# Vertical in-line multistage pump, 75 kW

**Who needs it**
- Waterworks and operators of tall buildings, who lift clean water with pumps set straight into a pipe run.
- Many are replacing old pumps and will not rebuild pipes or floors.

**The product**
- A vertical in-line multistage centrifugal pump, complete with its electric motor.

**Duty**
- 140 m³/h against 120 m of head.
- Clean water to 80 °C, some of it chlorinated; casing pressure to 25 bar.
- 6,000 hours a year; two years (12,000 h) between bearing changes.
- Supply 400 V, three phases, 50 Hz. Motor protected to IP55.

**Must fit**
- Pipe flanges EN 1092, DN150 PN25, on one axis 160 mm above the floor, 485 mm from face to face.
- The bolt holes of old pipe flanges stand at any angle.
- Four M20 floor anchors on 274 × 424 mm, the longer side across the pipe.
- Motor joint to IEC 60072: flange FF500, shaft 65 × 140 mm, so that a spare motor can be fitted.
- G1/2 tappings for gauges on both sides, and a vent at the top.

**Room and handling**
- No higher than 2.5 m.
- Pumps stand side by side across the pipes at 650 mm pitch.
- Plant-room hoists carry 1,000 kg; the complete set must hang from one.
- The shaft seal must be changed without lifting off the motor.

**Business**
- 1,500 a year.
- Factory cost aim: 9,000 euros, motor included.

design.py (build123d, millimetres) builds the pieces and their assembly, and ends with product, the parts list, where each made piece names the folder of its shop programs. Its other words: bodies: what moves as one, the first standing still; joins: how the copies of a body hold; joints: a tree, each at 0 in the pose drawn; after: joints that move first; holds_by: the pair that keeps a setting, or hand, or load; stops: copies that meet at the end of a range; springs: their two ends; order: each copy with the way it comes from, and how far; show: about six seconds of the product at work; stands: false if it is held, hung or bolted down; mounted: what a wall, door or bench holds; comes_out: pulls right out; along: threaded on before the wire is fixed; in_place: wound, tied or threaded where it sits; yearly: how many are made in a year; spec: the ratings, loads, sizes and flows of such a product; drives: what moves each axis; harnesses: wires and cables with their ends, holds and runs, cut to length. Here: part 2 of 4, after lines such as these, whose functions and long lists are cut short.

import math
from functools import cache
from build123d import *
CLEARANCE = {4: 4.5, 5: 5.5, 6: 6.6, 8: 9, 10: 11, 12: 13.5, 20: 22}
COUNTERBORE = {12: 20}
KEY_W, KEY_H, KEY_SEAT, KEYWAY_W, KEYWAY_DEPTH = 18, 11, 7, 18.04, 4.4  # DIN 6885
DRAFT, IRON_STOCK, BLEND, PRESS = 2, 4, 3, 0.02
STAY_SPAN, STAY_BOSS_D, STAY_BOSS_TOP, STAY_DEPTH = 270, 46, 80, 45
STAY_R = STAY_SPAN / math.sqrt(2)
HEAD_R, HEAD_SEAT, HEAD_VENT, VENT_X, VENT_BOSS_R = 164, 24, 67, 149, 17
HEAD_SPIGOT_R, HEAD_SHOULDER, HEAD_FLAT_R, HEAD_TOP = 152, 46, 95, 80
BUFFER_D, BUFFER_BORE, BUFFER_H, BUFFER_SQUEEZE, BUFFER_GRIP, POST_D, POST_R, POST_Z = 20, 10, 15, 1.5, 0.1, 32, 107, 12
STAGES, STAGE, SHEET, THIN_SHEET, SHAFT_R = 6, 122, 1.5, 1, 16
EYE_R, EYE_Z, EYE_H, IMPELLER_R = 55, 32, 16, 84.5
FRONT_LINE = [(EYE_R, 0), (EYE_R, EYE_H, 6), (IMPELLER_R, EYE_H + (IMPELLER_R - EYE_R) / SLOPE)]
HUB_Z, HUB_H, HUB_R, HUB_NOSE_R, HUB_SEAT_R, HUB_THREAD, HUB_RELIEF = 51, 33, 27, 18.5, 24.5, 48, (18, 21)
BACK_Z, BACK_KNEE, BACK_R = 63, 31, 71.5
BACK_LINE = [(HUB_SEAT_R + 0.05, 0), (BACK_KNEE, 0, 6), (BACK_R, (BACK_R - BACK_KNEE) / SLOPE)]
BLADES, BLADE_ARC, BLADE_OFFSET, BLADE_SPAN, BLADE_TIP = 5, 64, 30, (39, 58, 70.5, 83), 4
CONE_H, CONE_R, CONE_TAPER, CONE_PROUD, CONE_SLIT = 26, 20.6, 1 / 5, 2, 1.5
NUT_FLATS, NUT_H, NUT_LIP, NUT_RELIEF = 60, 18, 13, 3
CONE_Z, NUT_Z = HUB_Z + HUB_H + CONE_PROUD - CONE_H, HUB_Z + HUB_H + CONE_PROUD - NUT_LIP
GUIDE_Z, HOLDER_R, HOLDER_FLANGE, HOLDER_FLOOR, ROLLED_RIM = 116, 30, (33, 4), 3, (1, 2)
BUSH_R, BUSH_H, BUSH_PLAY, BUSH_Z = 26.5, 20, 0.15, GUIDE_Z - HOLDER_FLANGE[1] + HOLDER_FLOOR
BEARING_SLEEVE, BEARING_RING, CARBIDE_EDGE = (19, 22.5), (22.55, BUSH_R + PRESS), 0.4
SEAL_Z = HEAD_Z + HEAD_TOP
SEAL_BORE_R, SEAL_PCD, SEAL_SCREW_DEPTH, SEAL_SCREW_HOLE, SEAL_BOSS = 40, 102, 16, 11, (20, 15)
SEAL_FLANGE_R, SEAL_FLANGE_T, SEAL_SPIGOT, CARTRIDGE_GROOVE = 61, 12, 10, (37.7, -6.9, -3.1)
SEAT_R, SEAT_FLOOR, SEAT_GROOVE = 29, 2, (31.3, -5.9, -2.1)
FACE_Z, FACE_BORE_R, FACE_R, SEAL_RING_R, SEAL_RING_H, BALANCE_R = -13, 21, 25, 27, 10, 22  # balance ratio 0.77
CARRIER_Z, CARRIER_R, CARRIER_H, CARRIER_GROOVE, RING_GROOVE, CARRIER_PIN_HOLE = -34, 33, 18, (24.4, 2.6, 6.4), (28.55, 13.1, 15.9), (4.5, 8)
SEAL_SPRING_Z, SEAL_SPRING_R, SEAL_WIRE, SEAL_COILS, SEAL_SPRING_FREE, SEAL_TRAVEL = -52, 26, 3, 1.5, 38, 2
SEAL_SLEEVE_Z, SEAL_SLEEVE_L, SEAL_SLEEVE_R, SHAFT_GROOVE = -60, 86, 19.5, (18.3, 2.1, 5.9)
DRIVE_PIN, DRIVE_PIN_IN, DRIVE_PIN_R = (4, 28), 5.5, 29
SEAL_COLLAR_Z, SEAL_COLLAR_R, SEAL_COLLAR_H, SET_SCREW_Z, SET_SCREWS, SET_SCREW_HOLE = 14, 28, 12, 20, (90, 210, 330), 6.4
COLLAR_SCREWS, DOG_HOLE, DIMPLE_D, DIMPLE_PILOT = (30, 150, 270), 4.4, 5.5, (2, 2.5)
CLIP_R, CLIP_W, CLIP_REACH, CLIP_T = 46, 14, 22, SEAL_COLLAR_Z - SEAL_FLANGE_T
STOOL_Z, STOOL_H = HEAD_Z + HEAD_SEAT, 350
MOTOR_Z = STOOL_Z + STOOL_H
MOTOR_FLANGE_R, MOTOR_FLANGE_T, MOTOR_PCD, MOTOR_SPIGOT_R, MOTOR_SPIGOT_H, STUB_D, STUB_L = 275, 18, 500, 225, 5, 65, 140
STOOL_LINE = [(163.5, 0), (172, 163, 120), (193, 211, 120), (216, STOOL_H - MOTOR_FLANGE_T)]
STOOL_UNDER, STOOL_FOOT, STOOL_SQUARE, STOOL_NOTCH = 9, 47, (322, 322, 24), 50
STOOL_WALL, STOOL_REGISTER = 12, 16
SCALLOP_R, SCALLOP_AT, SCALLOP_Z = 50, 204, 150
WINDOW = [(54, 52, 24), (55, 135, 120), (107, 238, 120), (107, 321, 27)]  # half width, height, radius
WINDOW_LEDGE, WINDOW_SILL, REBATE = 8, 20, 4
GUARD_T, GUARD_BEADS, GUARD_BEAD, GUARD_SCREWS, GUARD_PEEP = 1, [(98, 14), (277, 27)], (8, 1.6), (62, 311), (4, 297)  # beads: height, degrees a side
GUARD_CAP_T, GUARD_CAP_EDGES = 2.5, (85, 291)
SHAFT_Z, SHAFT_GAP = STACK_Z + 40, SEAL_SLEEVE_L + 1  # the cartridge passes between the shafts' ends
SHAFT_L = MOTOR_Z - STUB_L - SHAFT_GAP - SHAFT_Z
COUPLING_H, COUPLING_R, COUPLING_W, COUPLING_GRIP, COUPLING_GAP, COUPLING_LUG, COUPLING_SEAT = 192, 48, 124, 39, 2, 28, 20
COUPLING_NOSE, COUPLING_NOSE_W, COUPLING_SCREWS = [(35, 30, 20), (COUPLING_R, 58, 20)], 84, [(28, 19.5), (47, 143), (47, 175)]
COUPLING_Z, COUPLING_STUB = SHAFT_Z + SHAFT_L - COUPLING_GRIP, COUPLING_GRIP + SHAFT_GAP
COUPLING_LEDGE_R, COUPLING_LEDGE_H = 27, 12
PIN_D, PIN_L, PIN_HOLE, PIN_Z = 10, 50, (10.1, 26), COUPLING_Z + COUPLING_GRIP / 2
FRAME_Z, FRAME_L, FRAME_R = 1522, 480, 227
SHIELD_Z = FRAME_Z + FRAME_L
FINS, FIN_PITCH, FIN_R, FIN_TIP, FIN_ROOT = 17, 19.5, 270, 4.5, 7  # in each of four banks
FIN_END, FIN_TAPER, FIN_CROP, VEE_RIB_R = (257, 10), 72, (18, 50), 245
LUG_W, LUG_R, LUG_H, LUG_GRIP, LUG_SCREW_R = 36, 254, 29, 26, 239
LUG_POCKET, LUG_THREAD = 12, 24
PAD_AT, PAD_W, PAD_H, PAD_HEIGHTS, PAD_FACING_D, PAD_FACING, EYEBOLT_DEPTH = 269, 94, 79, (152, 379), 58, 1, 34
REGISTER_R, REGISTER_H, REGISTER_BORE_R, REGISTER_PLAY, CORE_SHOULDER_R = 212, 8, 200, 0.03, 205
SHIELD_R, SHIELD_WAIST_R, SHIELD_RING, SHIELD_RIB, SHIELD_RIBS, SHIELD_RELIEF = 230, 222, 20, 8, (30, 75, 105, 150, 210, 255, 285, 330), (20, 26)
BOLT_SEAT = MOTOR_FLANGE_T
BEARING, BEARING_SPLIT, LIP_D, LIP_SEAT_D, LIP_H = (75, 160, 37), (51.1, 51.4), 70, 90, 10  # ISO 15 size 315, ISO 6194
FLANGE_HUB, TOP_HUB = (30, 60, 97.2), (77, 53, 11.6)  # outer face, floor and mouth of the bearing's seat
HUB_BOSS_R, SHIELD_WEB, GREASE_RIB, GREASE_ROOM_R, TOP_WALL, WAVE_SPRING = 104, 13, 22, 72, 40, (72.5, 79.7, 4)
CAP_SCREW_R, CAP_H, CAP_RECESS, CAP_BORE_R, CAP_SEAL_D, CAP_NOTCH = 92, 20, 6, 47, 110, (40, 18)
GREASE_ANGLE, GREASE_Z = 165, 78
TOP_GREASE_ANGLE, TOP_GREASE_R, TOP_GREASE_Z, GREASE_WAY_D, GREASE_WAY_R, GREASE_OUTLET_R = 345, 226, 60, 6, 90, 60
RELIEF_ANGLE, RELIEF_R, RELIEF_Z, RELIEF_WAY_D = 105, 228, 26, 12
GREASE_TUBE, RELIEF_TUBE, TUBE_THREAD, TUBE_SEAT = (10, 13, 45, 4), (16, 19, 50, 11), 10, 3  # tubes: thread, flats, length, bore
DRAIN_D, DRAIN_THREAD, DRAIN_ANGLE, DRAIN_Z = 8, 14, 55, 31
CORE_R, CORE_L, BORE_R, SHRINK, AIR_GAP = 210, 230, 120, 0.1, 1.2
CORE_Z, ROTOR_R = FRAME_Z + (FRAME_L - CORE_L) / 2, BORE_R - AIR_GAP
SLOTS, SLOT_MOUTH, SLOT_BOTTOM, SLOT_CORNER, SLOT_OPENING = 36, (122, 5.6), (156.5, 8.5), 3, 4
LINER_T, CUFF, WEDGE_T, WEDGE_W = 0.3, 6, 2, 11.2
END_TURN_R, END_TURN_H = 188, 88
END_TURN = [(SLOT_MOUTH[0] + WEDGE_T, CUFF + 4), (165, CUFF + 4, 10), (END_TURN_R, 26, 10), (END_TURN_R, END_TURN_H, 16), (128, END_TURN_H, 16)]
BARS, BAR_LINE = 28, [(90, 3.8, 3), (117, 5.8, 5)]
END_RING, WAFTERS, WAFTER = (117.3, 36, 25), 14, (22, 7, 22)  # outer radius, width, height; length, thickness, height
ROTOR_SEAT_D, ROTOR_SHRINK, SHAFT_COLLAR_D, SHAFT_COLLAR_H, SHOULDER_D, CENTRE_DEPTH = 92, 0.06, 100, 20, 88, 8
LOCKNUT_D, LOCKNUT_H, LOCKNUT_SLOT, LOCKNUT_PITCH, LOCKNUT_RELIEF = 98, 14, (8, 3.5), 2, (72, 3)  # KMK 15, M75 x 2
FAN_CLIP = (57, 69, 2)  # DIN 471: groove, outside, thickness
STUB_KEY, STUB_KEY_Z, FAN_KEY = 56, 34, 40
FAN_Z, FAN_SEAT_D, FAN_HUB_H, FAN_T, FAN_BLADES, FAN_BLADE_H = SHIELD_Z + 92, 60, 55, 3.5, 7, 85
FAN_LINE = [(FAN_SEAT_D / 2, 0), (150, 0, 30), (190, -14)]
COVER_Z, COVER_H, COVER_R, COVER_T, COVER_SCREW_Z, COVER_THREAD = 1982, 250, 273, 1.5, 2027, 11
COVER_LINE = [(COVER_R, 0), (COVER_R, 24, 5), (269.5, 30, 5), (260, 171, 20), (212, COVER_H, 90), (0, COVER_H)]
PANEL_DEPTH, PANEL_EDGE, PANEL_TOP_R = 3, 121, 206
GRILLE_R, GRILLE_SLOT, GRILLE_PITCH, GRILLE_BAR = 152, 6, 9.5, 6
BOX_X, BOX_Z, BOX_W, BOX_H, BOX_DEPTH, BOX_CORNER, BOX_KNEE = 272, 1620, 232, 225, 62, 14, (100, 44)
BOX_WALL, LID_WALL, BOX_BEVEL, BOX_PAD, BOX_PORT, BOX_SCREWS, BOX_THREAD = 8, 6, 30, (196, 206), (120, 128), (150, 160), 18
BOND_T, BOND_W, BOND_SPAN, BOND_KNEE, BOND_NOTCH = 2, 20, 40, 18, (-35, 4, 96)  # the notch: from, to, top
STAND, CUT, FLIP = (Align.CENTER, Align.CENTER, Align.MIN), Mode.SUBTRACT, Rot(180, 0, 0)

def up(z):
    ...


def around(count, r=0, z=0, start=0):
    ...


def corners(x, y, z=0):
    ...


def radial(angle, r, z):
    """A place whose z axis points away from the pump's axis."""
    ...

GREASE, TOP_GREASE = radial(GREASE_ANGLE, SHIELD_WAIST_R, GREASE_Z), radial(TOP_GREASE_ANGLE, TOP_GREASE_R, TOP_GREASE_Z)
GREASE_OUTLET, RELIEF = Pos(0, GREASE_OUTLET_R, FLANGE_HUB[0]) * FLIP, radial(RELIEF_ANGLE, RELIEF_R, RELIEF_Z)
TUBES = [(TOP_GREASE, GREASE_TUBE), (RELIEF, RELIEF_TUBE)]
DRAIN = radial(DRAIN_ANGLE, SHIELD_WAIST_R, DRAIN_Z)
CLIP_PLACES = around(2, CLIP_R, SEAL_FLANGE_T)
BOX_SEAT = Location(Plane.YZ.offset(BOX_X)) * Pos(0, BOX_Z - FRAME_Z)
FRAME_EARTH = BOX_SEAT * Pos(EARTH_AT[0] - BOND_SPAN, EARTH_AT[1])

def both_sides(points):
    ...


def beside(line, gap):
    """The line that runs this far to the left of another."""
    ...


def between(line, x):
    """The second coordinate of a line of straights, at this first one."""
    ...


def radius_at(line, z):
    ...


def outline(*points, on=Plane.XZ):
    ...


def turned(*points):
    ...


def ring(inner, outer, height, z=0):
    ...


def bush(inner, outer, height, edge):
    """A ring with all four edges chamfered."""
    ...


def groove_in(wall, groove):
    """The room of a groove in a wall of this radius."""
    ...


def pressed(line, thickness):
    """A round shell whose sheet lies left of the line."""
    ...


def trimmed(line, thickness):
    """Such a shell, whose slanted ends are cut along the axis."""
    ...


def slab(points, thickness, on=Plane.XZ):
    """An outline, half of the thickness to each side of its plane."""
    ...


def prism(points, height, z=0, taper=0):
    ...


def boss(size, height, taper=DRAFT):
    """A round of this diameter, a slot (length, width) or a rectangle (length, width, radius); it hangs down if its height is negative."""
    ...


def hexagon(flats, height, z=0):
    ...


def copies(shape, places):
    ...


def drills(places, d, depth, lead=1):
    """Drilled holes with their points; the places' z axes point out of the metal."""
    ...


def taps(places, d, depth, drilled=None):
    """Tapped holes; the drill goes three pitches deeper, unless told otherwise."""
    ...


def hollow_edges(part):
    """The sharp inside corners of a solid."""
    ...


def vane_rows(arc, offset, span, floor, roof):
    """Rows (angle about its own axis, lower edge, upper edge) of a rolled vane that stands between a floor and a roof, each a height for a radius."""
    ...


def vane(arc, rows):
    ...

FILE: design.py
def make_stack_spring():
    """The bore gives the squeezed rubber room."""
    with BuildPart() as buffer:
        Cylinder(BUFFER_D / 2, BUFFER_H, align=STAND)
        fillet(buffer.edges().filter_by(GeomType.CIRCLE), 1.5)
        Hole(BUFFER_BORE / 2)
    return buffer.part


# ======== Impellers and shaft

def make_front_shroud():
    return trimmed(FRONT_LINE, SHEET)


def make_back_shroud():
    return trimmed(BACK_LINE, SHEET)


def blade_rows():
    """Swept back: 23 degrees at the inlet, 22 at the outlet."""
    (nose, foot, shoulder, tip), front = BLADE_SPAN, [(r, EYE_Z + z) for r, z, *_ in beside(FRONT_LINE, SHEET)[1:]]
    back = [(r, BACK_Z + z) for r, z, *_ in BACK_LINE[1:]]
    leading = [(nose, between(back, nose) - BLADE_TIP), (foot, between(front, foot))]
    trailing = [(shoulder, between(back, shoulder)), (tip, between(front, tip) + BLADE_TIP)]
    return vane_rows(BLADE_ARC, BLADE_OFFSET, BLADE_SPAN, lambda r: max(between(front, r), between(leading, r)),
                     lambda r: min(between(back, r), between(trailing, r - 0.5)))


def make_impeller_blade():
    return vane(BLADE_ARC, blade_rows())


def make_impeller_hub():
    seat, thread, mouth = BACK_Z - HUB_Z, HUB_THREAD / 2, CONE_R - CONE_PROUD * CONE_TAPER / 2 - PRESS
    with BuildPart() as hub:
        add(turned((mouth - HUB_H * CONE_TAPER / 2, 0), (HUB_NOSE_R, 0), (HUB_R, seat - 1.5), (HUB_R, seat), (HUB_SEAT_R, seat), (HUB_SEAT_R, HUB_RELIEF[0]),
                   (thread, HUB_RELIEF[0]), (thread, HUB_H - 1), (thread - 1, HUB_H), (mouth, HUB_H)))
        add(groove_in(thread, (thread - 1.2, *HUB_RELIEF)), mode=CUT)
    return hub.part


def make_split_cone():
    with BuildPart() as cone:
        add(turned((SHAFT_R, 0), (CONE_R - CONE_H * CONE_TAPER / 2, 0), (CONE_R, CONE_H), (SHAFT_R, CONE_H)))
        Box(2 * CONE_R, CONE_SLIT, CONE_H, align=(Align.MIN, Align.CENTER, Align.MIN), mode=CUT)
    return cone.part


def nut_bore(height):
    thread, relief, bore = HUB_THREAD / 2, NUT_LIP - NUT_RELIEF, SHAFT_R + 0.04
    return turned((0, 0), (thread, 0), (thread, relief), (thread + 0.3, relief), (thread + 0.3, NUT_LIP), (bore, NUT_LIP), (bore, height), (0, height))


def make_cone_nut():
    """Its lip drives the split cone into the hub."""
    flat, corner = NUT_FLATS / 2 - 1, NUT_FLATS / 2 + 4
    with BuildPart() as nut:
        add(turned((0, 0), (flat, 0), (corner, 3), (corner + 1, 4), (corner + 1, NUT_H - 4), (corner, NUT_H - 3), (flat, NUT_H), (0, NUT_H)))
        add(hexagon(NUT_FLATS, NUT_H), mode=Mode.INTERSECT)
        add(nut_bore(NUT_H), mode=CUT)
    return nut.part


def make_bearing_nut(rolled=True):
    """The first stage's nut carries the carbide sleeve."""
    seat, shoulder, (lip, high) = BEARING_SLEEVE[0] + PRESS / 2, BUSH_Z - NUT_Z, ROLLED_RIM
    top, lean = shoulder + BUSH_H, lip * rolled
    with BuildPart() as nut:
        add(make_cone_nut())
        add(turned((0, NUT_H), (seat + 2, NUT_H), (seat + 2, shoulder), (seat, shoulder), (seat, top), (seat + lean, top + high - 0.8),
                   (seat + lean - 0.3, top + high), (seat + lean - lip, top + high), (seat - lip, top), (0, top)))
        add(nut_bore(top), mode=CUT)
    return nut.part


def dimple_places():
    return [radial(angle, SHAFT_R, SEAL_Z + SET_SCREW_Z - SHAFT_Z) for angle in SET_SCREWS]


def make_pump_shaft():
    """Three dimples take the points of the seal's set screws; one lies in line with the cross hole."""
    dimple = turned((0, -DIMPLE_D / 2), (DIMPLE_D / 2 + 1, 1), (0, 1))
    with BuildPart() as shaft:
        Cylinder(SHAFT_R, SHAFT_L, align=STAND)
        chamfer(shaft.edges().filter_by(GeomType.CIRCLE), 1)
        add(drills([radial(90, SHAFT_R, PIN_Z - SHAFT_Z)], PIN_D, 2 * SHAFT_R), mode=CUT)
        add([*copies(dimple, dimple_places()), *drills(dimple_places(), *DIMPLE_PILOT)], mode=CUT)
    return shaft.part


# ======== Cartridge seal

def make_seal_flange():
    spigot, pocket = SEAL_BORE_R - 0.04, SEAT_R + 0.1
    with BuildPart() as flange:
        add(turned((pocket + 0.7, -SEAL_SPIGOT), (spigot - 0.7, -SEAL_SPIGOT), (spigot, 1.5 - SEAL_SPIGOT), (spigot, 0), (SEAL_FLANGE_R, 0),
                   (SEAL_FLANGE_R, SEAL_FLANGE_T - 1), (SEAL_FLANGE_R - 1, SEAL_FLANGE_T), (FACE_BORE_R, SEAL_FLANGE_T), (FACE_BORE_R, SEAT_FLOOR),
                   (pocket, SEAT_FLOOR), (pocket, 1.5 - SEAL_SPIGOT)))
        add([groove_in(spigot, CARTRIDGE_GROOVE), groove_in(pocket, SEAT_GROOVE)], mode=CUT)
        add([*drills(around(4, SEAL_PCD / 2, SEAL_FLANGE_T, 45), SEAL_SCREW_HOLE, SEAL_FLANGE_T), *drills(CLIP_PLACES, 5, SEAL_FLANGE_T)], mode=CUT)
    return flange.part


def make_seal_seat():
    high = SEAT_FLOOR - FACE_Z
    return turned((FACE_BORE_R - 0.5, 0), (SEAT_R, 0), (SEAT_R, high - 1.5), (SEAT_R - 0.8, high), (FACE_BORE_R - 0.5, high))


def make_seal_ring():
    return turned((FACE_BORE_R, 0), (SEAL_RING_R - 0.6, 0), (SEAL_RING_R, 1), (SEAL_RING_R, SEAL_RING_H - 2), (FACE_R, SEAL_RING_H), (FACE_BORE_R, SEAL_RING_H))


def make_seal_carrier():
    bore, pocket, floor = BALANCE_R + 0.1, SEAL_RING_R + 0.05, FACE_Z - SEAL_RING_H - CARRIER_Z
    with BuildPart() as carrier:
        add(turned((bore, 0), (CARRIER_R, 0), (CARRIER_R, CARRIER_H - 1), (CARRIER_R - 1, CARRIER_H), (pocket + 0.4, CARRIER_H), (pocket, CARRIER_H - 0.8),
                   (pocket, floor), (bore, floor)))
        add([groove_in(bore, CARRIER_GROOVE), groove_in(pocket, RING_GROOVE)], mode=CUT)
        add(drills([place * FLIP for place in around(2, DRIVE_PIN_R)], *CARRIER_PIN_HOLE), mode=CUT)
    return carrier.part


def seal_sleeve_holes():
    """For the set screws and the dogs of the collar's screws: each (place, diameter)."""
    return [(radial(angle, SEAL_SLEEVE_R, SET_SCREW_Z - SEAL_SLEEVE_Z), d) for angles, d in ((SET_SCREWS, SET_SCREW_HOLE), (COLLAR_SCREWS, DOG_HOLE)) for angle in angles]


def make_seal_sleeve():
    """The carrier slides on its balance diameter, whose step is the seal ring's stop."""
    bore, foot, step = SHAFT_R + 0.04, SEAL_SPRING_Z - SEAL_SLEEVE_Z, FACE_Z - SEAL_RING_H - SEAL_TRAVEL - SEAL_SLEEVE_Z
    with BuildPart() as sleeve:
        add(turned((bore + 0.5, 0), (CARRIER_R, 0), (CARRIER_R, foot), (BALANCE_R, foot), (BALANCE_R, step - 1), (BALANCE_R - 0.4, step), (SEAL_SLEEVE_R, step),
                   (SEAL_SLEEVE_R, SEAL_SLEEVE_L - 0.5), (SEAL_SLEEVE_R - 0.5, SEAL_SLEEVE_L), (bore, SEAL_SLEEVE_L), (bore, 0.8)))
        add(groove_in(bore, SHAFT_GROOVE), mode=CUT)
        add(drills(around(2, DRIVE_PIN_R, foot), DRIVE_PIN[0] - PRESS, DRIVE_PIN_IN), mode=CUT)
        add([hole for place, d in seal_sleeve_holes() for hole in drills([place], d, 6)], mode=CUT)
    return sleeve.part


def make_seal_spring():
    return ring(SEAL_SPRING_R - SEAL_WIRE, SEAL_SPRING_R, CARRIER_Z - SEAL_SPRING_Z)


def make_seal_collar():
    with BuildPart() as collar:
        add(bush(SEAL_SLEEVE_R + 0.04, SEAL_COLLAR_R, SEAL_COLLAR_H, 0.5))
        add(drills([radial(angle, SEAL_COLLAR_R, SET_SCREW_Z - SEAL_COLLAR_Z) for angle in (*SET_SCREWS, *COLLAR_SCREWS)], 6, 12), mode=CUT)
    return collar.part


def make_setting_clip():
    """Swung under the collar, it keeps the cartridge at its working length until the set screws are in; it is parked sideways."""
    with BuildPart() as clip:
        with BuildSketch():
            with Locations((CLIP_REACH / 2 - CLIP_W / 4, 0)):
                SlotOverall(CLIP_REACH + CLIP_W / 2, CLIP_W)
            Circle(CLEARANCE[5] / 2, mode=CUT)
        extrude(amount=CLIP_T)
    return clip.part


# ======== Stool, guards and coupling

def scallop(wall=0):
    """The hollow that gives a spanner room at a staybolt's nut."""
    r = SCALLOP_R + wall
    return turned((0, STOOL_FOOT - wall), (r, STOOL_FOOT - wall, BLEND + wall), (r, SCALLOP_Z + r, r - 1), (0, SCALLOP_Z + r))


def window(side):
    """A prism toward -y, from one side of its outline."""
    return slab(both_sides(side), MOTOR_SPIGOT_R - 100, Plane.XZ.offset((MOTOR_SPIGOT_R + 100) / 2))


def within(line):
    """All that lies between a line and the axis."""
    return turned((0, line[0][1]), *line, (0, line[-1][1]))


@cache
def stool_body():
    """The outside of the stool."""
    root, under = STOOL_LINE[-1]
    edge = beside([(0, WINDOW[0][1]), *WINDOW, (0, WINDOW[-1][1])], -1.5)[1:-1]
    with BuildPart() as rebate:
        add(window(edge))
        add(within(beside(STOOL_LINE, REBATE)), mode=CUT)
    with BuildPart() as stool:
        add(up(STOOL_UNDER) * boss(STOOL_SQUARE, STOOL_FOOT - STOOL_UNDER, taper=0))
        fillet(stool.edges().filter_by(Plane.XY), BLEND)
        add(within([*STOOL_LINE[:-1], (root, under, 8), (MOTOR_FLANGE_R, under), (MOTOR_FLANGE_R, STOOL_H)]))
        add(copies(scallop(), around(4, SCALLOP_AT, start=45)), mode=CUT)
        add(copies(rebate.part, around(2)), mode=CUT)
    return stool.part


@cache
def stool_room():
    """The inside as cast, with both windows and the plugs' notches."""
    wall, bore, arch = beside(STOOL_LINE, STOOL_WALL), HEAD_SPIGOT_R - IRON_STOCK, STOOL_NOTCH / 2
    opening = [(x - WINDOW_LEDGE, z + sill * WINDOW_SILL, r) for (x, z, r), sill in zip(WINDOW, (1, 0, 0, -1))]
    with BuildPart() as room:
        add(within([(bore, 0), (bore, STOOL_REGISTER - 5), (HEAD_SPIGOT_R + 1.5, STOOL_REGISTER + 2, 5), *wall[1:-1], (radius_at(wall, STOOL_H), STOOL_H)]))
        add(copies(scallop(STOOL_WALL), around(4, SCALLOP_AT, start=45)), mode=CUT)
        add(copies(window(opening), around(2)))
        add(slab(both_sides([(arch, 0), (arch, HEAD_VENT - HEAD_SEAT + arch, arch)]), 2 * STAY_R, Plane.YZ))
    return room.part


def stool_cuts():
    """Sections of the head's register, the motor's register and the flange's chamfers."""
    head, motor, floor, rim = HEAD_SPIGOT_R + 0.05, MOTOR_SPIGOT_R + REGISTER_PLAY, STOOL_H - MOTOR_SPIGOT_H - 1, MOTOR_FLANGE_R
    return ([(0, 0), (head + 1, 0), (head, 1), (head, STOOL_REGISTER + 2), (0, STOOL_REGISTER + 2)],
            [(0, STOOL_H), (motor + 1, STOOL_H), (motor, STOOL_H - 1), (motor, floor), (0, floor)],
            *[[(rim - 2.5, z + way), (rim + 1, z + way), (rim + 1, z - 2.5 * way)] for z, way in ((STOOL_H, 1), (STOOL_H - MOTOR_FLANGE_T, -1))])


def on_rebate(z):
    """A place on the floor of the -y rebate, square to it."""
    floor = beside(STOOL_LINE, REBATE)
    return Pos(0, -radius_at(floor, z), z) * Rot(90 + math.degrees(math.atan(radius_at(floor, z + 1) - radius_at(floor, z))), 0, 0)


def guard_screw_places():
    return [on_rebate(z) for z in GUARD_SCREWS]


def make_motor_stool():
    with BuildPart() as stool:
        add(stool_body())
        add(stool_room(), mode=CUT)
        add([turned(*section) for section in stool_cuts()], mode=CUT)
        add([*drills(around(8, MOTOR_PCD / 2, STOOL_H, 22.5), CLEARANCE[20], MOTOR_FLANGE_T),
             *drills(corners(STAY_SPAN, STAY_SPAN, STOOL_FOOT), CLEARANCE[20], STOOL_FOOT),
             *drills([side * place for side in around(2) for place in guard_screw_places()], 5, STOOL_WALL)], mode=CUT)
    return stool.part


def bead(middle, radius, angle):
    """A round bar with ball ends, bent about the axis this far to each side of a point at -y."""
    section = Plane.YZ.shift_origin(middle)
    with BuildPart() as bar:
        with BuildSketch(section):
            Circle(radius)
        revolve(axis=Axis.Z, revolution_arc=2 * angle)
        for turn, way in ((0, 1), (2 * angle, -1)):
            with BuildSketch(Plane(Rot(0, 0, turn) * section.location)):
                Circle(radius)
                split(bisect_by=Plane.XZ)
            revolve(axis=Axis((0, 0, middle.Z), Vector(0, way, 0).rotate(Axis.Z, turn)), revolution_arc=180)
    return bar.part.rotate(Axis.Z, -angle)


def guard_blank(gap):
    """All within the guard's face, or with a negative gap that far behind it."""
    (crown, high), out = GUARD_BEAD, GUARD_T + gap
    with BuildPart() as blank:
        add(within(beside(STOOL_LINE, REBATE - out)))
        add([bead((on_rebate(z) * up(high - crown)).position, crown + out, angle) for z, angle in GUARD_BEADS])
    return blank.part


def guard_holes():
    return [*[(place, CLEARANCE[5] + 0.5) for place in guard_screw_places()], (on_rebate(GUARD_PEEP[1]), GUARD_PEEP[0])]


def make_coupling_guard():
    with BuildPart() as guard:
        add(guard_blank(0))
        add(guard_blank(-GUARD_T), mode=CUT)
        add(window(WINDOW), mode=Mode.INTERSECT)
        add([hole for place, d in guard_holes() for hole in drills([place], d, 1, lead=3)], mode=CUT)
    return guard.part


def guard_cap(end):
    """The lower (0) or upper (1) cap, which covers the sheet's edge."""
    edge = GUARD_CAP_EDGES[end]
    holes = [(Pos((place * up(GUARD_T + GUARD_CAP_T / 2)).position) * Rot(90, 0, 0), d) for place, d in guard_holes()]
    with BuildPart() as cap:
        add(pressed(beside(STOOL_LINE, REBATE - GUARD_T), -GUARD_CAP_T))
        add(window(WINDOW), mode=Mode.INTERSECT)
        split(bisect_by=Plane.XY.offset(edge), keep=Keep.TOP if end else Keep.BOTTOM)
        add([hole for place, d in holes for hole in drills([place], d, 4, lead=4)], mode=CUT)
    return cap.part


def make_lower_guard_cap():
    return guard_cap(0)


def make_upper_guard_cap():
    return guard_cap(1)


def coupling_casting():
    lugs = both_sides([(COUPLING_NOSE_W / 2, 0, 5), (COUPLING_NOSE_W / 2, COUPLING_GRIP + 10, 20), (COUPLING_W / 2, COUPLING_STUB, 20), (COUPLING_W / 2, COUPLING_H, 8)])
    with BuildPart() as half:
        add(Rot(0, 0, 270) * within([(COUPLING_NOSE[0][0], -5), *COUPLING_NOSE, (COUPLING_R, COUPLING_H + 5)]))
        with Locations(up(-5)):
            Box(COUPLING_W + 10, 2 * COUPLING_LUG, COUPLING_H + 10, align=STAND)
        fillet(hollow_edges(half.part).filter_by_position(Axis.Y, 0, COUPLING_R), BLEND)
        extrude(outline(*lugs, on=Plane((0, COUPLING_GAP / 2, 0), (-1, 0, 0), (0, 1, 0))), COUPLING_R + 2, taper=1.1, mode=Mode.INTERSECT)
    return half.part


def coupling_room(stock=0):
    """Both seats and the relief between them; it runs out past the ends.
    The ledge bears on the end of the motor's shaft, and so, through the cross pin, sets the height of impellers and seal."""
    pump, motor, relief, under = SHAFT_R - stock, STUB_D / 2 - stock, STUB_D / 2 + 2.5, COUPLING_STUB - COUPLING_LEDGE_H
    return within([(SHAFT_R + 1, -25), (SHAFT_R + 1, 1.5), (pump, 1.5), (pump, COUPLING_GRIP), (SHAFT_R + 4, COUPLING_GRIP, BLEND), (relief, COUPLING_GRIP + 28, 10),
                   (relief, under - 10, 6), (COUPLING_LEDGE_R, under, BLEND), (COUPLING_LEDGE_R, COUPLING_STUB + stock), (motor, COUPLING_STUB + stock),
                   (motor, COUPLING_H + 25)])


def coupling_screw_places(side=1):
    """Each half has its screws' heads at +x, and the other half's threads at -x."""
    return [Pos(side * x, COUPLING_SEAT, z) * Rot(-90, 0, 0) for x, z in COUPLING_SCREWS]


def make_coupling_half():
    keyway = both_sides([(KEYWAY_W / 2, COUPLING_STUB + 3, KEYWAY_W / 2), (KEYWAY_W / 2, COUPLING_H + 1)])
    with BuildPart() as half:
        add(coupling_casting())
        add([coupling_room(), slab(keyway, STUB_D + 2 * KEYWAY_DEPTH)], mode=CUT)
        add(drills([radial(270, 0, PIN_Z - COUPLING_Z)], *PIN_HOLE), mode=CUT)
        add([*drills(coupling_screw_places(), CLEARANCE[12], COUPLING_SEAT), *copies(boss(COUNTERBORE[12], COUPLING_R, taper=0), coupling_screw_places())], mode=CUT)
        add(drills(coupling_screw_places(-1), 12, COUPLING_SEAT, lead=COUPLING_R), mode=CUT)
    return half.part


# ======== Motor frame

def fin_offsets():
    return [(k - (FINS - 1) / 2) * FIN_PITCH for k in range(FINS)]


def fin_section():
    """Four banks of parallel fins; the outermost fins of two banks meet in a vee, with a low rib along it."""
    bank = []
    for y in fin_offsets():
        (low, high), tip = [(math.sqrt(FRAME_R**2 - side**2) + 1, side, BLEND) for side in (y - FIN_ROOT / 2, y + FIN_ROOT / 2)], math.sqrt((FIN_R + 4)**2 - y**2)
        bank += [low, (tip, y - FIN_TIP / 2, 0), (tip, y + FIN_TIP / 2, 0), high]
    vee, crest, half = bank[-1][1], VEE_RIB_R / math.sqrt(2), FIN_TIP / math.sqrt(8)
    rib = [(vee + 2 * half, vee, BLEND), (crest + half, crest - half, 0)]
    bank = [*bank[1:-1], *rib, *[(y, x, r) for x, y, r in rib[::-1]]]
    return [(x * c - y * s, x * s + y * c, r) for c, s in ((1, 0), (0, 1), (-1, 0), (0, -1)) for x, y, r in bank]


def fin_crops():
    """Every other fin is cut back at both ends."""
    crops = []
    for y in fin_offsets()[1::2]:
        root, tip = (math.sqrt(r**2 - y**2) for r in (FRAME_R + 9, FIN_R + 3))
        end = [(root, 0), (tip, 0), (tip, FIN_CROP[1]), (root, FIN_CROP[0])]
        crops += [slab(points, FIN_ROOT + 2, Plane.XZ.offset(-y)) for points in (end, [(x, FRAME_L - z) for x, z in end])]
    return [place * crop for place in around(4) for crop in crops]


def eyebolt_places():
    return [radial(angle, PAD_AT - PAD_FACING, z) for angle in (45, 135, 225, 315) for z in PAD_HEIGHTS]


def lug_thread_places():
    return [*[place * FLIP for place in around(8, LUG_SCREW_R)], *around(8, LUG_SCREW_R, FRAME_L)]


def frame_body(stock=0):
    """The outside of the frame, with stock on both ends."""
    end = [(FRAME_R - 1, -stock), (FRAME_R - 1, FIN_END[1] - 4), FIN_END, (FIN_R, FIN_TAPER)]
    lug = [(REGISTER_R, -stock), (LUG_R, -stock), (LUG_R, LUG_H), (REGISTER_R, LUG_H + 20)]
    pad = [(PAD_AT - PAD_W / 2 - 2, 0), (PAD_AT - 2, -PAD_W / 2), (PAD_AT, -PAD_W / 2), (PAD_AT, PAD_W / 2), (PAD_AT - 2, PAD_W / 2)]
    with BuildPart() as frame:
        add(prism(fin_section(), FRAME_L + 2 * stock, -stock))
        add(Rot(0, 0, 45) * within([*end, *[(r, FRAME_L - z) for r, z in end[::-1]]]), mode=Mode.INTERSECT)
        add(fin_crops(), mode=CUT)
        add([*copies(slab(lug, LUG_W), [*around(8), *[place * FLIP for place in around(8, z=FRAME_L)]]),
             *copies(slab(pad, PAD_H, Plane.XY), [place for z in PAD_HEIGHTS for place in around(4, z=z, start=45)]),
             slab([(BORE_R, -stock), (BOX_X, -stock), (BOX_X, BOX_PAD[1]), (BORE_R, BOX_PAD[1])], BOX_PAD[0])])
    return frame.part


def frame_bore():
    """A register at each end. The stator comes in from above, over a lead-in, and stops on a shoulder."""
    seat = CORE_Z - FRAME_Z
    return [(REGISTER_R + 1, 0), (REGISTER_R, 1), (REGISTER_R, REGISTER_H + 2), (CORE_SHOULDER_R, REGISTER_H + 9), (CORE_SHOULDER_R, seat), (CORE_R, seat),
            (CORE_R, seat + CORE_L), (REGISTER_R, seat + CORE_L + 10), (REGISTER_R, FRAME_L - 1), (REGISTER_R + 1, FRAME_L)]


def lead_port():
    return BOX_SEAT * up(IRON_STOCK) * boss((*BOX_PORT, 12), END_TURN_R - 20 - BOX_X, taper=0)


def box_thread_places():
    """For the terminal box and the earth strap."""
    return [*[BOX_SEAT * place for place in corners(*BOX_SCREWS)], FRAME_EARTH]


def make_motor_frame():
    with BuildPart() as frame:
        add(frame_body())
        add([within(frame_bore()), lead_port(), *copies(boss(PAD_FACING_D, IRON_STOCK, taper=0), eyebolt_places()), *taps(eyebolt_places(), 20, EYEBOLT_DEPTH),
             *taps(lug_thread_places(), 12, LUG_THREAD), *taps(box_thread_places(), 8, BOX_THREAD)], mode=CUT)
    return frame.part


# ======== Shields and bearing caps

def hub_cuts(hub, stock):
    """Sections of a hub's bore (lip seal, grease room, bearing) and of its two faces."""
    face, floor, mouth = hub
    way, lip, seat = math.copysign(1, mouth - face), LIP_SEAT_D / 2, BEARING[1] / 2
    bore = [(0, face), (lip + 1, face), (lip, face + way), (lip, face + way * LIP_H), (LIP_D / 2 + 3, face + way * LIP_H), (LIP_D / 2 + 3, face + way * (LIP_H + 3)),
            (GREASE_ROOM_R, face + way * (LIP_H + 3)), (GREASE_ROOM_R, floor), (seat - stock, floor), (seat - stock, mouth - way), (seat + 1, mouth), (0, mouth)]
    return bore, *[[(0, z), (HUB_BOSS_R + 5, z), (HUB_BOSS_R + 5, z + out), (0, z + out)] for z, out in ((face, -6 * way), (mouth, 6 * way))]


def cap_ways(port, mouth, d):
    """From a port inward through a rib, and from there to the notch in the bearing's cap: each (place, diameter, depth)."""
    spot, out = port.position, port.z_axis.direction
    start = Pos(out * GREASE_WAY_R) * up(mouth) * Rot(180 * (mouth < spot.Z), 0, 0)
    return [(port, d, math.hypot(spot.X, spot.Y) - GREASE_WAY_R + 1), (start, d - 2, abs(mouth - spot.Z))]


def flange_grease_ways():
    """Grease comes into the cap over the thrust bearing, and leaves by a screw under it."""
    return cap_ways(GREASE, FLANGE_HUB[2], GREASE_WAY_D)


def top_grease_ways():
    """Grease comes into the room over the top bearing, and leaves the cap under it by the wider relief way."""
    return [(TOP_GREASE, GREASE_WAY_D, TOP_GREASE_R - GREASE_ROOM_R + 1), *cap_ways(RELIEF, TOP_HUB[2], RELIEF_WAY_D)]

def hub_holes(hub, ways):
    face, _, mouth = hub
    outward = Rot(180 * (face < mouth), 0, 0)
    return [*drills([place * outward for place in around(4, CAP_SCREW_R, face)], CLEARANCE[8], abs(mouth - face)),
            *[drills([place], d, depth)[0] for place, d, depth in ways]]


def shield_lug(reach=LUG_R):
    return [(REGISTER_R - 5, -LUG_W / 2), (reach, -LUG_W / 2, 5), (reach, LUG_W / 2, 5), (REGISTER_R - 5, LUG_W / 2)]


@cache
def flange_shield_casting():
    (face, _, mouth), top, stock = FLANGE_HUB, FRAME_Z - MOTOR_Z, IRON_STOCK
    rim, low, crown = MOTOR_FLANGE_R + stock, -MOTOR_SPIGOT_H - stock, FRAME_Z - MOTOR_Z + REGISTER_H + stock
    sump, web = DRAIN_Z - DRAIN_D, face + 10
    rib = [(REGISTER_R, MOTOR_FLANGE_T - 2), (MOTOR_FLANGE_R - 3, MOTOR_FLANGE_T - 2), (SHIELD_R - 2, top - 12), (REGISTER_R, top - 12)]
    narrow, wide = SHIELD_RELIEF
    with BuildPart() as shield:
        add(turned((0, face - stock), (HUB_BOSS_R, face - stock), (HUB_BOSS_R + 1, web, 5), (REGISTER_R - 4, sump - SHIELD_WEB, 6), (REGISTER_R - 2, low),
                   (MOTOR_SPIGOT_R + stock, low), (MOTOR_SPIGOT_R + stock + 1, -stock, BLEND), (rim - 1, -stock), (rim, MOTOR_FLANGE_T - 6), (rim - 0.5, MOTOR_FLANGE_T),
                   (SHIELD_WAIST_R, MOTOR_FLANGE_T, 4), (SHIELD_WAIST_R, top - SHIELD_RING, BLEND), (SHIELD_R, top - SHIELD_RING, 2), (SHIELD_R, top + stock),
                   (REGISTER_R + stock + 1, top + stock, BLEND), (REGISTER_R + stock, crown), (REGISTER_BORE_R + 4, crown), (REGISTER_BORE_R, sump, 5),
                   (HUB_BOSS_R + 2, web + SHIELD_WEB, 5), (HUB_BOSS_R, mouth + stock), (0, mouth + stock)))
        way = [(HUB_BOSS_R - 5, web + 5), (REGISTER_R, sump - 5), (REGISTER_R, GREASE_Z + 9), (HUB_BOSS_R - 5, GREASE_Z + 9)]
        add(Rot(0, 0, GREASE_ANGLE) * (slab(way, 2 * GREASE_RIB) & boss((2 * SHIELD_R, GREASE_RIB + 2, 0), top)))
        add([*copies(slab(rib, SHIELD_RIB), [Rot(0, 0, angle) for angle in SHIELD_RIBS]), *copies(prism(shield_lug(), LUG_GRIP + stock, top - LUG_GRIP), around(8))])
        relief = [(narrow, MOTOR_FLANGE_T + 5), (wide, top - LUG_GRIP), *[(COUNTERBORE[12] / 2, top - LUG_GRIP + z) for z in (0, LUG_POCKET)]]
        add(copies(within(relief), around(8, LUG_SCREW_R)), mode=CUT)
    return shield.part


def flange_shield_cuts(stock=0):
    top, rim, spigot, low = FRAME_Z - MOTOR_Z, MOTOR_FLANGE_R, REGISTER_R - REGISTER_PLAY, -MOTOR_SPIGOT_H
    flange = [(REGISTER_BORE_R, low), (MOTOR_SPIGOT_R - 1, low), (MOTOR_SPIGOT_R, low + 1), (MOTOR_SPIGOT_R, 0), (rim - 1.5, 0), (rim, 1.5), (rim, MOTOR_FLANGE_T + 1),
              (rim + 10, MOTOR_FLANGE_T + 1), (rim + 10, low - 10), (REGISTER_BORE_R, low - 10)]
    return *hub_cuts(FLANGE_HUB, stock), flange, [(r, top + z) for r, z in register_cut(spigot)]


def register_cut(spigot):
    """The section that leaves a shield's joint face and its spigot."""
    inner, outer = REGISTER_BORE_R - 5, FIN_R
    return [(inner, REGISTER_H), (spigot - 1, REGISTER_H), (spigot, REGISTER_H - 1), (spigot, 0), (outer, 0), (outer, REGISTER_H + 10), (inner, REGISTER_H + 10)]


def make_flange_shield():
    with BuildPart() as shield:
        add(flange_shield_casting())
        add([turned(*section) for section in flange_shield_cuts()], mode=CUT)
        add([*drills(around(8, MOTOR_PCD / 2, BOLT_SEAT, 22.5), CLEARANCE[20], BOLT_SEAT), *drills(around(8, LUG_SCREW_R, FRAME_Z - MOTOR_Z), CLEARANCE[12], LUG_GRIP),
             *hub_holes(FLANGE_HUB, flange_grease_ways()), *taps([GREASE], 10, 10), *drills([GREASE_OUTLET], 8, LIP_H + 3),
             *taps([DRAIN], DRAIN_D, DRAIN_THREAD, 30)], mode=CUT)
    return shield.part


def cover_screw_places(lift=0):
    """On the posts of the top shield, or this far off them; square to the cover's wall."""
    line, z = panel_line(COVER_T), COVER_SCREW_Z - COVER_Z
    lean = math.degrees(math.atan(radius_at(line, z + 1) - radius_at(line, z)))
    return [radial(angle, radius_at(line, z), COVER_SCREW_Z) * Rot(0, lean, 0) * up(lift) for angle in (45, 135, 225, 315)]


@cache
def top_shield_body():
    """The outside as cast; four of the lugs run on as posts for the fan cover, and a rib on the dome carries the grease way."""
    face, stock, post = TOP_HUB[0], IRON_STOCK, COVER_SCREW_Z - SHIELD_Z + 10
    lean, half = math.tan(math.radians(DRAFT)), GREASE_RIB / 2 + 2
    rib = prism([(GREASE_ROOM_R, -half), (SHIELD_R - 1, -half, BLEND), (SHIELD_R - 1, half, BLEND), (GREASE_ROOM_R, half)],
                TOP_GREASE_Z + GREASE_RIB / 2 - RELIEF_Z, RELIEF_Z, DRAFT)
    with BuildPart() as posts:
        add(copies(prism(shield_lug(FIN_R), post + stock, -stock, DRAFT), around(4, start=45)))
        add(up(COVER_Z - SHIELD_Z) * turned((0, 0), *panel_line(COVER_T)), mode=Mode.INTERSECT)
        add(within([(LUG_SCREW_R + 10, LUG_GRIP), (LUG_SCREW_R + 12, post)]), mode=CUT)
    with BuildPart() as shield:
        add(within([(REGISTER_R + stock, -REGISTER_H - stock), (REGISTER_R + stock + 1, -stock, BLEND), (SHIELD_R + (RELIEF_Z + stock) * lean, -stock),
                    (SHIELD_R - (TOP_WALL - RELIEF_Z) * lean, TOP_WALL, 6), (HUB_BOSS_R + 1, face - 10, 5), (HUB_BOSS_R, face + stock)]))
        add([*copies(prism(shield_lug(), LUG_GRIP + stock, -stock, DRAFT), around(4)), posts.part, Rot(0, 0, TOP_GREASE_ANGLE) * rib])
        add(copies(boss(COUNTERBORE[12] + 2, TOP_WALL, taper=-DRAFT), around(8, LUG_SCREW_R - 1.5, LUG_GRIP)), mode=CUT)
    return shield.part


def top_shield_room():
    """The hollow under the dome, between four ribs."""
    (face, _, mouth), low = TOP_HUB, -REGISTER_H - IRON_STOCK
    rib = both_sides([(GREASE_RIB / 2, RELIEF_Z - GREASE_RIB / 2, 8), (GREASE_RIB / 2, face)])
    with BuildPart() as room:
        add(turned((0, low), (REGISTER_BORE_R, low), (REGISTER_BORE_R, 4, 5), (REGISTER_R, 12, 5), (REGISTER_R, TOP_WALL - 10, 6),
                   (HUB_BOSS_R + 2, face - 10 - SHIELD_WEB, 6), (HUB_BOSS_R, mouth - IRON_STOCK), (0, mouth - IRON_STOCK)))
        add(copies(slab(rib, 2 * SHIELD_R), around(4, start=RELIEF_ANGLE)[:2]), mode=CUT)
    return room.part


def top_shield_cuts(stock=0):
    return *hub_cuts(TOP_HUB, stock), [(r, -z) for r, z in register_cut(REGISTER_R - REGISTER_PLAY)]


def make_top_shield():
    with BuildPart() as shield:
        add(top_shield_body())
        add(top_shield_room(), mode=CUT)
        add([turned(*section) for section in top_shield_cuts()], mode=CUT)
        add([*drills(around(8, LUG_SCREW_R, LUG_GRIP), CLEARANCE[12], LUG_GRIP), *hub_holes(TOP_HUB, top_grease_ways()),
             *taps([up(-SHIELD_Z) * place for place in cover_screw_places()], 8, COVER_THREAD)], mode=CUT)
        for place, (d, flats, *_) in TUBES:
            add([place * boss(flats + 5, TUBE_SEAT, taper=0), *taps([place], d, TUBE_THREAD + 3)], mode=CUT)
    return shield.part


def bearing_cap_casting(stock=0):
    """z = 0 lies on the hub. Whichever way it is screwed on, one of four notches meets the grease way."""
    bore = CAP_BORE_R - IRON_STOCK / 2
    with BuildPart() as cap:
        add(turned((GREASE_ROOM_R + 1 + stock / CAP_RECESS, -stock), (HUB_BOSS_R - 0.3, -stock), (HUB_BOSS_R, CAP_RECESS), (HUB_BOSS_R - 0.5, CAP_H, 2),
                   (CAP_BORE_R + 1, CAP_H), (bore + 0.4, CAP_H - 2.5), (bore, CAP_RECESS), (GREASE_ROOM_R, CAP_RECESS, BLEND)))
        add(copies(boss(CAP_NOTCH, CAP_RECESS + BLEND, taper=10), around(4, GREASE_WAY_R + 8 - CAP_NOTCH[0] / 2, -BLEND, GREASE_ANGLE)), mode=CUT)
    return cap.part


def make_bearing_cap():
    """Its lip seal keeps the grease out of the motor."""
    seat = CAP_SEAL_D / 2
    with BuildPart() as cap:
        add(bearing_cap_casting())
        add(within([(seat + 2, CAP_RECESS - 1), (seat, CAP_RECESS + 1), (seat, CAP_RECESS + LIP_H)]), mode=CUT)
        add([ring(0, CAP_BORE_R, CAP_H), *drills(around(4, CAP_SCREW_R, CAP_H), 8, CAP_H)], mode=CUT)
    return cap.part


# ======== Stator and rotor

def slot_line(inset=0):
    """Round a slot on the +x axis, from this far behind its mouth."""
    mouth, (bottom, wide) = SLOT_MOUTH[0] + inset, SLOT_BOTTOM
    narrow = between([SLOT_MOUTH, SLOT_BOTTOM], mouth)
    return [(mouth, -narrow), (bottom, -wide, SLOT_CORNER), (bottom, wide, SLOT_CORNER), (mouth, narrow)]


def make_stator_core(stock=0):
    neck = [(SLOT_MOUTH[0], SLOT_OPENING / 2), (BORE_R - 1, SLOT_OPENING / 2)]
    slot = outline(*slot_line(), *neck, *[(x, -y) for x, y in neck[::-1]], on=Plane.XY)
    with BuildPart() as core:
        with BuildSketch():
            Circle(CORE_R + SHRINK / 2 + stock)
            Circle(BORE_R, mode=CUT)
            add(copies(slot, around(SLOTS)), mode=CUT)
        extrude(amount=CORE_L)
    return core.part


def make_slot_liner():
    return prism([*slot_line(WEDGE_T), *beside(slot_line(WEDGE_T), LINER_T)[::-1]], CORE_L + 2 * CUFF)


def make_slot_wedge():
    with BuildPart() as wedge:
        Box(WEDGE_T, WEDGE_W, CORE_L + 2 * CUFF, align=STAND)
    return wedge.part


def make_stator_winding():
    """The room that the coils fill: their sides in the slots, and both end windings."""
    reach = END_TURN[0][1]
    with BuildPart() as winding:
        add([*copies(prism(beside(slot_line(WEDGE_T), LINER_T), CORE_L + 2 * reach, -reach), around(SLOTS)), *copies(turned(*END_TURN), [FLIP, up(CORE_L)])])
    return winding.part


def rotor_bars():
    return copies(prism([*[(x, -y, r) for x, y, r in BAR_LINE], *BAR_LINE[::-1]], CORE_L), around(BARS))


def make_rotor_core(stock=0):
    with BuildPart() as core:
        add(ring(ROTOR_SEAT_D / 2 - stock, ROTOR_R + stock, CORE_L))
        add(rotor_bars(), mode=CUT)
    return core.part


def make_rotor_cage(stock=0):
    r, wide, high = END_RING
    with BuildPart() as end:
        add(turned((r - wide, 0), (r + stock, 0), (r + stock, high), (r - wide + 2, high)))
        add(copies(boss(WAFTER[:2], WAFTER[2], taper=3), around(WAFTERS, r - wide / 2 - 1, high)))
        fillet(hollow_edges(end.part), 1.5)
    with BuildPart() as cage:
        add([*rotor_bars(), *copies(end.part, [FLIP, up(CORE_L)])])
    return cage.part


def bearing_heights():
    """The undersides of the thrust bearing and of the top bearing."""
    return MOTOR_Z + FLANGE_HUB[1], SHIELD_Z + TOP_HUB[1] - WAVE_SPRING[2] - BEARING[2]


def shaft_steps():
    """The motor shaft from its stub upward, with z = 0 in the flange's face: each (diameter, from, to, ground)."""
    (low, high), core, fan = (z - MOTOR_Z for z in bearing_heights()), CORE_Z - MOTOR_Z, FAN_Z - MOTOR_Z
    journal = BEARING[0] + PRESS
    steps = [(STUB_D, 0, True), (LIP_D, low - LOCKNUT_H - 1, True), (BEARING[0], low + 1, False), (journal, low + BEARING[2], True),
             (SHOULDER_D, core - SHAFT_COLLAR_H, True), (SHAFT_COLLAR_D, core, False), (ROTOR_SEAT_D + ROTOR_SHRINK, core + CORE_L + 2, True), (SHOULDER_D, high, True),
             (journal, high + BEARING[2] + 3, True), (LIP_D, fan, True), (FAN_SEAT_D, fan + FAN_HUB_H + 8, False)]
    return [(d, start, end, ground) for (d, end, ground), start in zip(steps, [-STUB_L, *[step[1] for step in steps]])]


def shaft_grooves():
    """The relief of the lock nut's thread, and the groove of the fan's circlip."""
    under, over = FLANGE_HUB[1], FAN_Z - MOTOR_Z + FAN_HUB_H
    return [(LOCKNUT_RELIEF[0] / 2, under - LOCKNUT_RELIEF[1], under + 1), (FAN_CLIP[0] / 2, over, over + FAN_CLIP[2] + 0.15)]


def key_seats():
    """Each key's length, and the middle of its seat's floor. The keys lie in opposite pairs, wholly inside their hubs, and so balance each other."""
    return [(length, radial(angle, d / 2 - KEY_SEAT, z))
            for length, d, z in ((STUB_KEY, STUB_D, STUB_KEY_Z - STUB_L), (FAN_KEY, FAN_SEAT_D, FAN_Z - MOTOR_Z + FAN_HUB_H / 2)) for angle in (90, 270)]


def stepped_shaft(stock=0):
    """As turned, with this stock on the ground seats; each step leads in with a chamfer."""
    steps, line, centre = shaft_steps(), [], CENTRE_DEPTH * math.tan(math.radians(30))
    sizes, top = [0, *[step[0] for step in steps], 0], steps[-1][2]
    for (d, start, end, ground), before, after in zip(steps, sizes, sizes[2:]):
        r, edge = d / 2 + stock * ground, 0.8 + stock * ground
        line += [(r - edge, start), (r, start + edge)] if before < d else [(r, start)]
        line += [(r, end - edge), (r - edge, end)] if after < d else [(r, end)]
    with BuildPart() as shaft:
        add(turned((0, CENTRE_DEPTH - STUB_L), (centre, -STUB_L), *line, (centre, top), (0, top - CENTRE_DEPTH)))
        add([groove_in(BEARING[0] / 2, groove) for groove in shaft_grooves()], mode=CUT)
    return shaft.part


def make_motor_shaft():
    with BuildPart() as shaft:
        add(stepped_shaft())
        add([place * key(length) for length, place in key_seats()], mode=CUT)
    return shaft.part


# ======== Fan and cover

def fan_bore():
    return [(FAN_SEAT_D / 2 + 0.05, -1), (FAN_SEAT_D / 2 + 0.05, FAN_HUB_H + 1)]


def fan_moulding():
    """Radial blades on a back plate with a turned-down rim; the hub's wall runs round both keyways."""
    (bore, _), (knee, *_), (rim, low) = FAN_LINE
    top, reach = beside(FAN_LINE, FAN_T), bore + KEYWAY_DEPTH
    side = [(bore + 1, 1), (knee, 1), (rim - 2, low + 2), (rim - 6, FAN_BLADE_H, 12), (knee - 50, FAN_BLADE_H, 20), (bore + 8, FAN_HUB_H - 3), (bore + 1, FAN_HUB_H - 3)]
    with BuildPart() as blade:
        add(slab(side, 2 * FAN_T))
        add(slab(both_sides([(FAN_T / 2, low), (FAN_T / 4, FAN_BLADE_H + 1)]), 2 * rim, Plane.YZ), mode=Mode.INTERSECT)
    with BuildPart() as fan:
        add(turned((0, 0), *FAN_LINE[1:], (top[-1][0] + 0.2, low), top[-1], top[1], (bore + FAN_T, FAN_T, 1), (bore + FAN_T - 0.6, FAN_HUB_H), (0, FAN_HUB_H)))
        add(boss((KEYWAY_W + 2 * FAN_T + 1, 2 * reach + 2 * FAN_T + 1, FAN_T), FAN_HUB_H, taper=0.6))
        add(copies(blade.part, around(FAN_BLADES)))
        add(within([(bore - 0.7, 0), (bore - 0.75, FAN_T / 2), (bore - 0.2, FAN_HUB_H)]), mode=CUT)
        add(up(FAN_HUB_H) * boss((KEYWAY_W + 1, 2 * reach + 1, 1), -FAN_HUB_H, taper=0.55), mode=CUT)
    return fan.part


def make_fan():
    with BuildPart() as fan:
        add(fan_moulding())
        add(within(fan_bore()), mode=CUT)
    return fan.part


def panel_line(wall=0):
    """The rim's band, and the floor of the cover's four sunk panels."""
    (rim, low), (_, band, bend), *_ = COVER_LINE
    return beside([(rim, low), (rim, band - 1, bend), *beside(COVER_LINE, PANEL_DEPTH)[2:]], wall)


@cache
def cover_form(wall):
    """All within the cover's outside, less this wall."""
    edge = PANEL_EDGE - wall
    with BuildPart() as form:
        add(turned((0, 0), *beside(COVER_LINE, wall)))
        with BuildSketch():
            with Locations(corners(COVER_R + edge, COVER_R + edge)):
                Rectangle(COVER_R - edge, COVER_R - edge)
            Circle(PANEL_TOP_R - wall, mode=CUT)
        extrude(amount=COVER_H, mode=CUT)
        add(turned((0, 0), *panel_line(wall)))
    return form.part


def grille():
    """Rows of slots, each parted by a bar in the middle and, where it is long, by two more."""
    rows = int(GRILLE_R / GRILLE_PITCH) - 1
    with BuildSketch() as slots:
        for y in (k * GRILLE_PITCH for k in range(-rows, rows + 1)):
            half = math.sqrt(GRILLE_R**2 - y**2)
            bars = (0, GRILLE_R / 2, half) if half > 0.65 * GRILLE_R else (0, half)
            for start, end in zip(bars, bars[1:]):
                with Locations(((start + end) / 2, y), (-(start + end) / 2, y)):
                    SlotOverall(end - start - GRILLE_BAR, GRILLE_SLOT)
    return slots.sketch


def cover_holes():
    """For the four screws and the two grease tubes: each (place on the outside, diameter)."""
    holes = [(up(-COVER_Z) * place, CLEARANCE[8]) for place in cover_screw_places(COVER_T)]
    for angle, height, (_, flats, *_) in ((TOP_GREASE_ANGLE, TOP_GREASE_Z, GREASE_TUBE), (RELIEF_ANGLE, RELIEF_Z, RELIEF_TUBE)):
        z = SHIELD_Z + height - COVER_Z
        holes.append((radial(angle, radius_at(COVER_LINE[:-1], z), z), flats + 6))
    return holes


def make_fan_cover():
    with BuildPart() as cover:
        add(cover_form(0))
        add(cover_form(COVER_T), mode=CUT)
        add([hole for place, d in cover_holes() for hole in drills([place], d, 2 * COVER_T)], mode=CUT)
        extrude(up(COVER_H) * grille(), -2 * COVER_T, mode=CUT)
    return cover.part


# ======== Terminal box

def octagon(width, height, bevel, r=8):
    return both_sides([(width / 2 - bevel, -height / 2, r), (width / 2, bevel - height / 2, r), (width / 2, height / 2 - bevel, r), (width / 2 - bevel, height / 2, r)])


def box_mouth():
    return octagon(BOX_W - 2 * BOX_WALL, BOX_H - 2 * BOX_WALL, BOX_BEVEL)


def box_port():
    """The leads' way through floor and gasket; its notch bares the frame's pad for the earth strap."""
    (wide, high), (left, right, top) = (size / 2 for size in BOX_PORT), BOND_NOTCH
    return [(-wide, high, 12), (-wide, -high, 12), (wide, -high, 12), (wide, high, 12), (right, high, 6), (right, top, 8), (left, top, 8), (left, high, 6)]


def box_slope(wall=0):
    """What lies beyond the sloping side."""
    knee, high = BOX_KNEE
    line = [(wall - knee, 0), (wall - BOX_W / 2, high)]
    return slab([line[0], (radius_at(line, BOX_DEPTH), BOX_DEPTH), (-BOX_W, BOX_DEPTH), (-BOX_W, 0)], 2 * BOX_H)
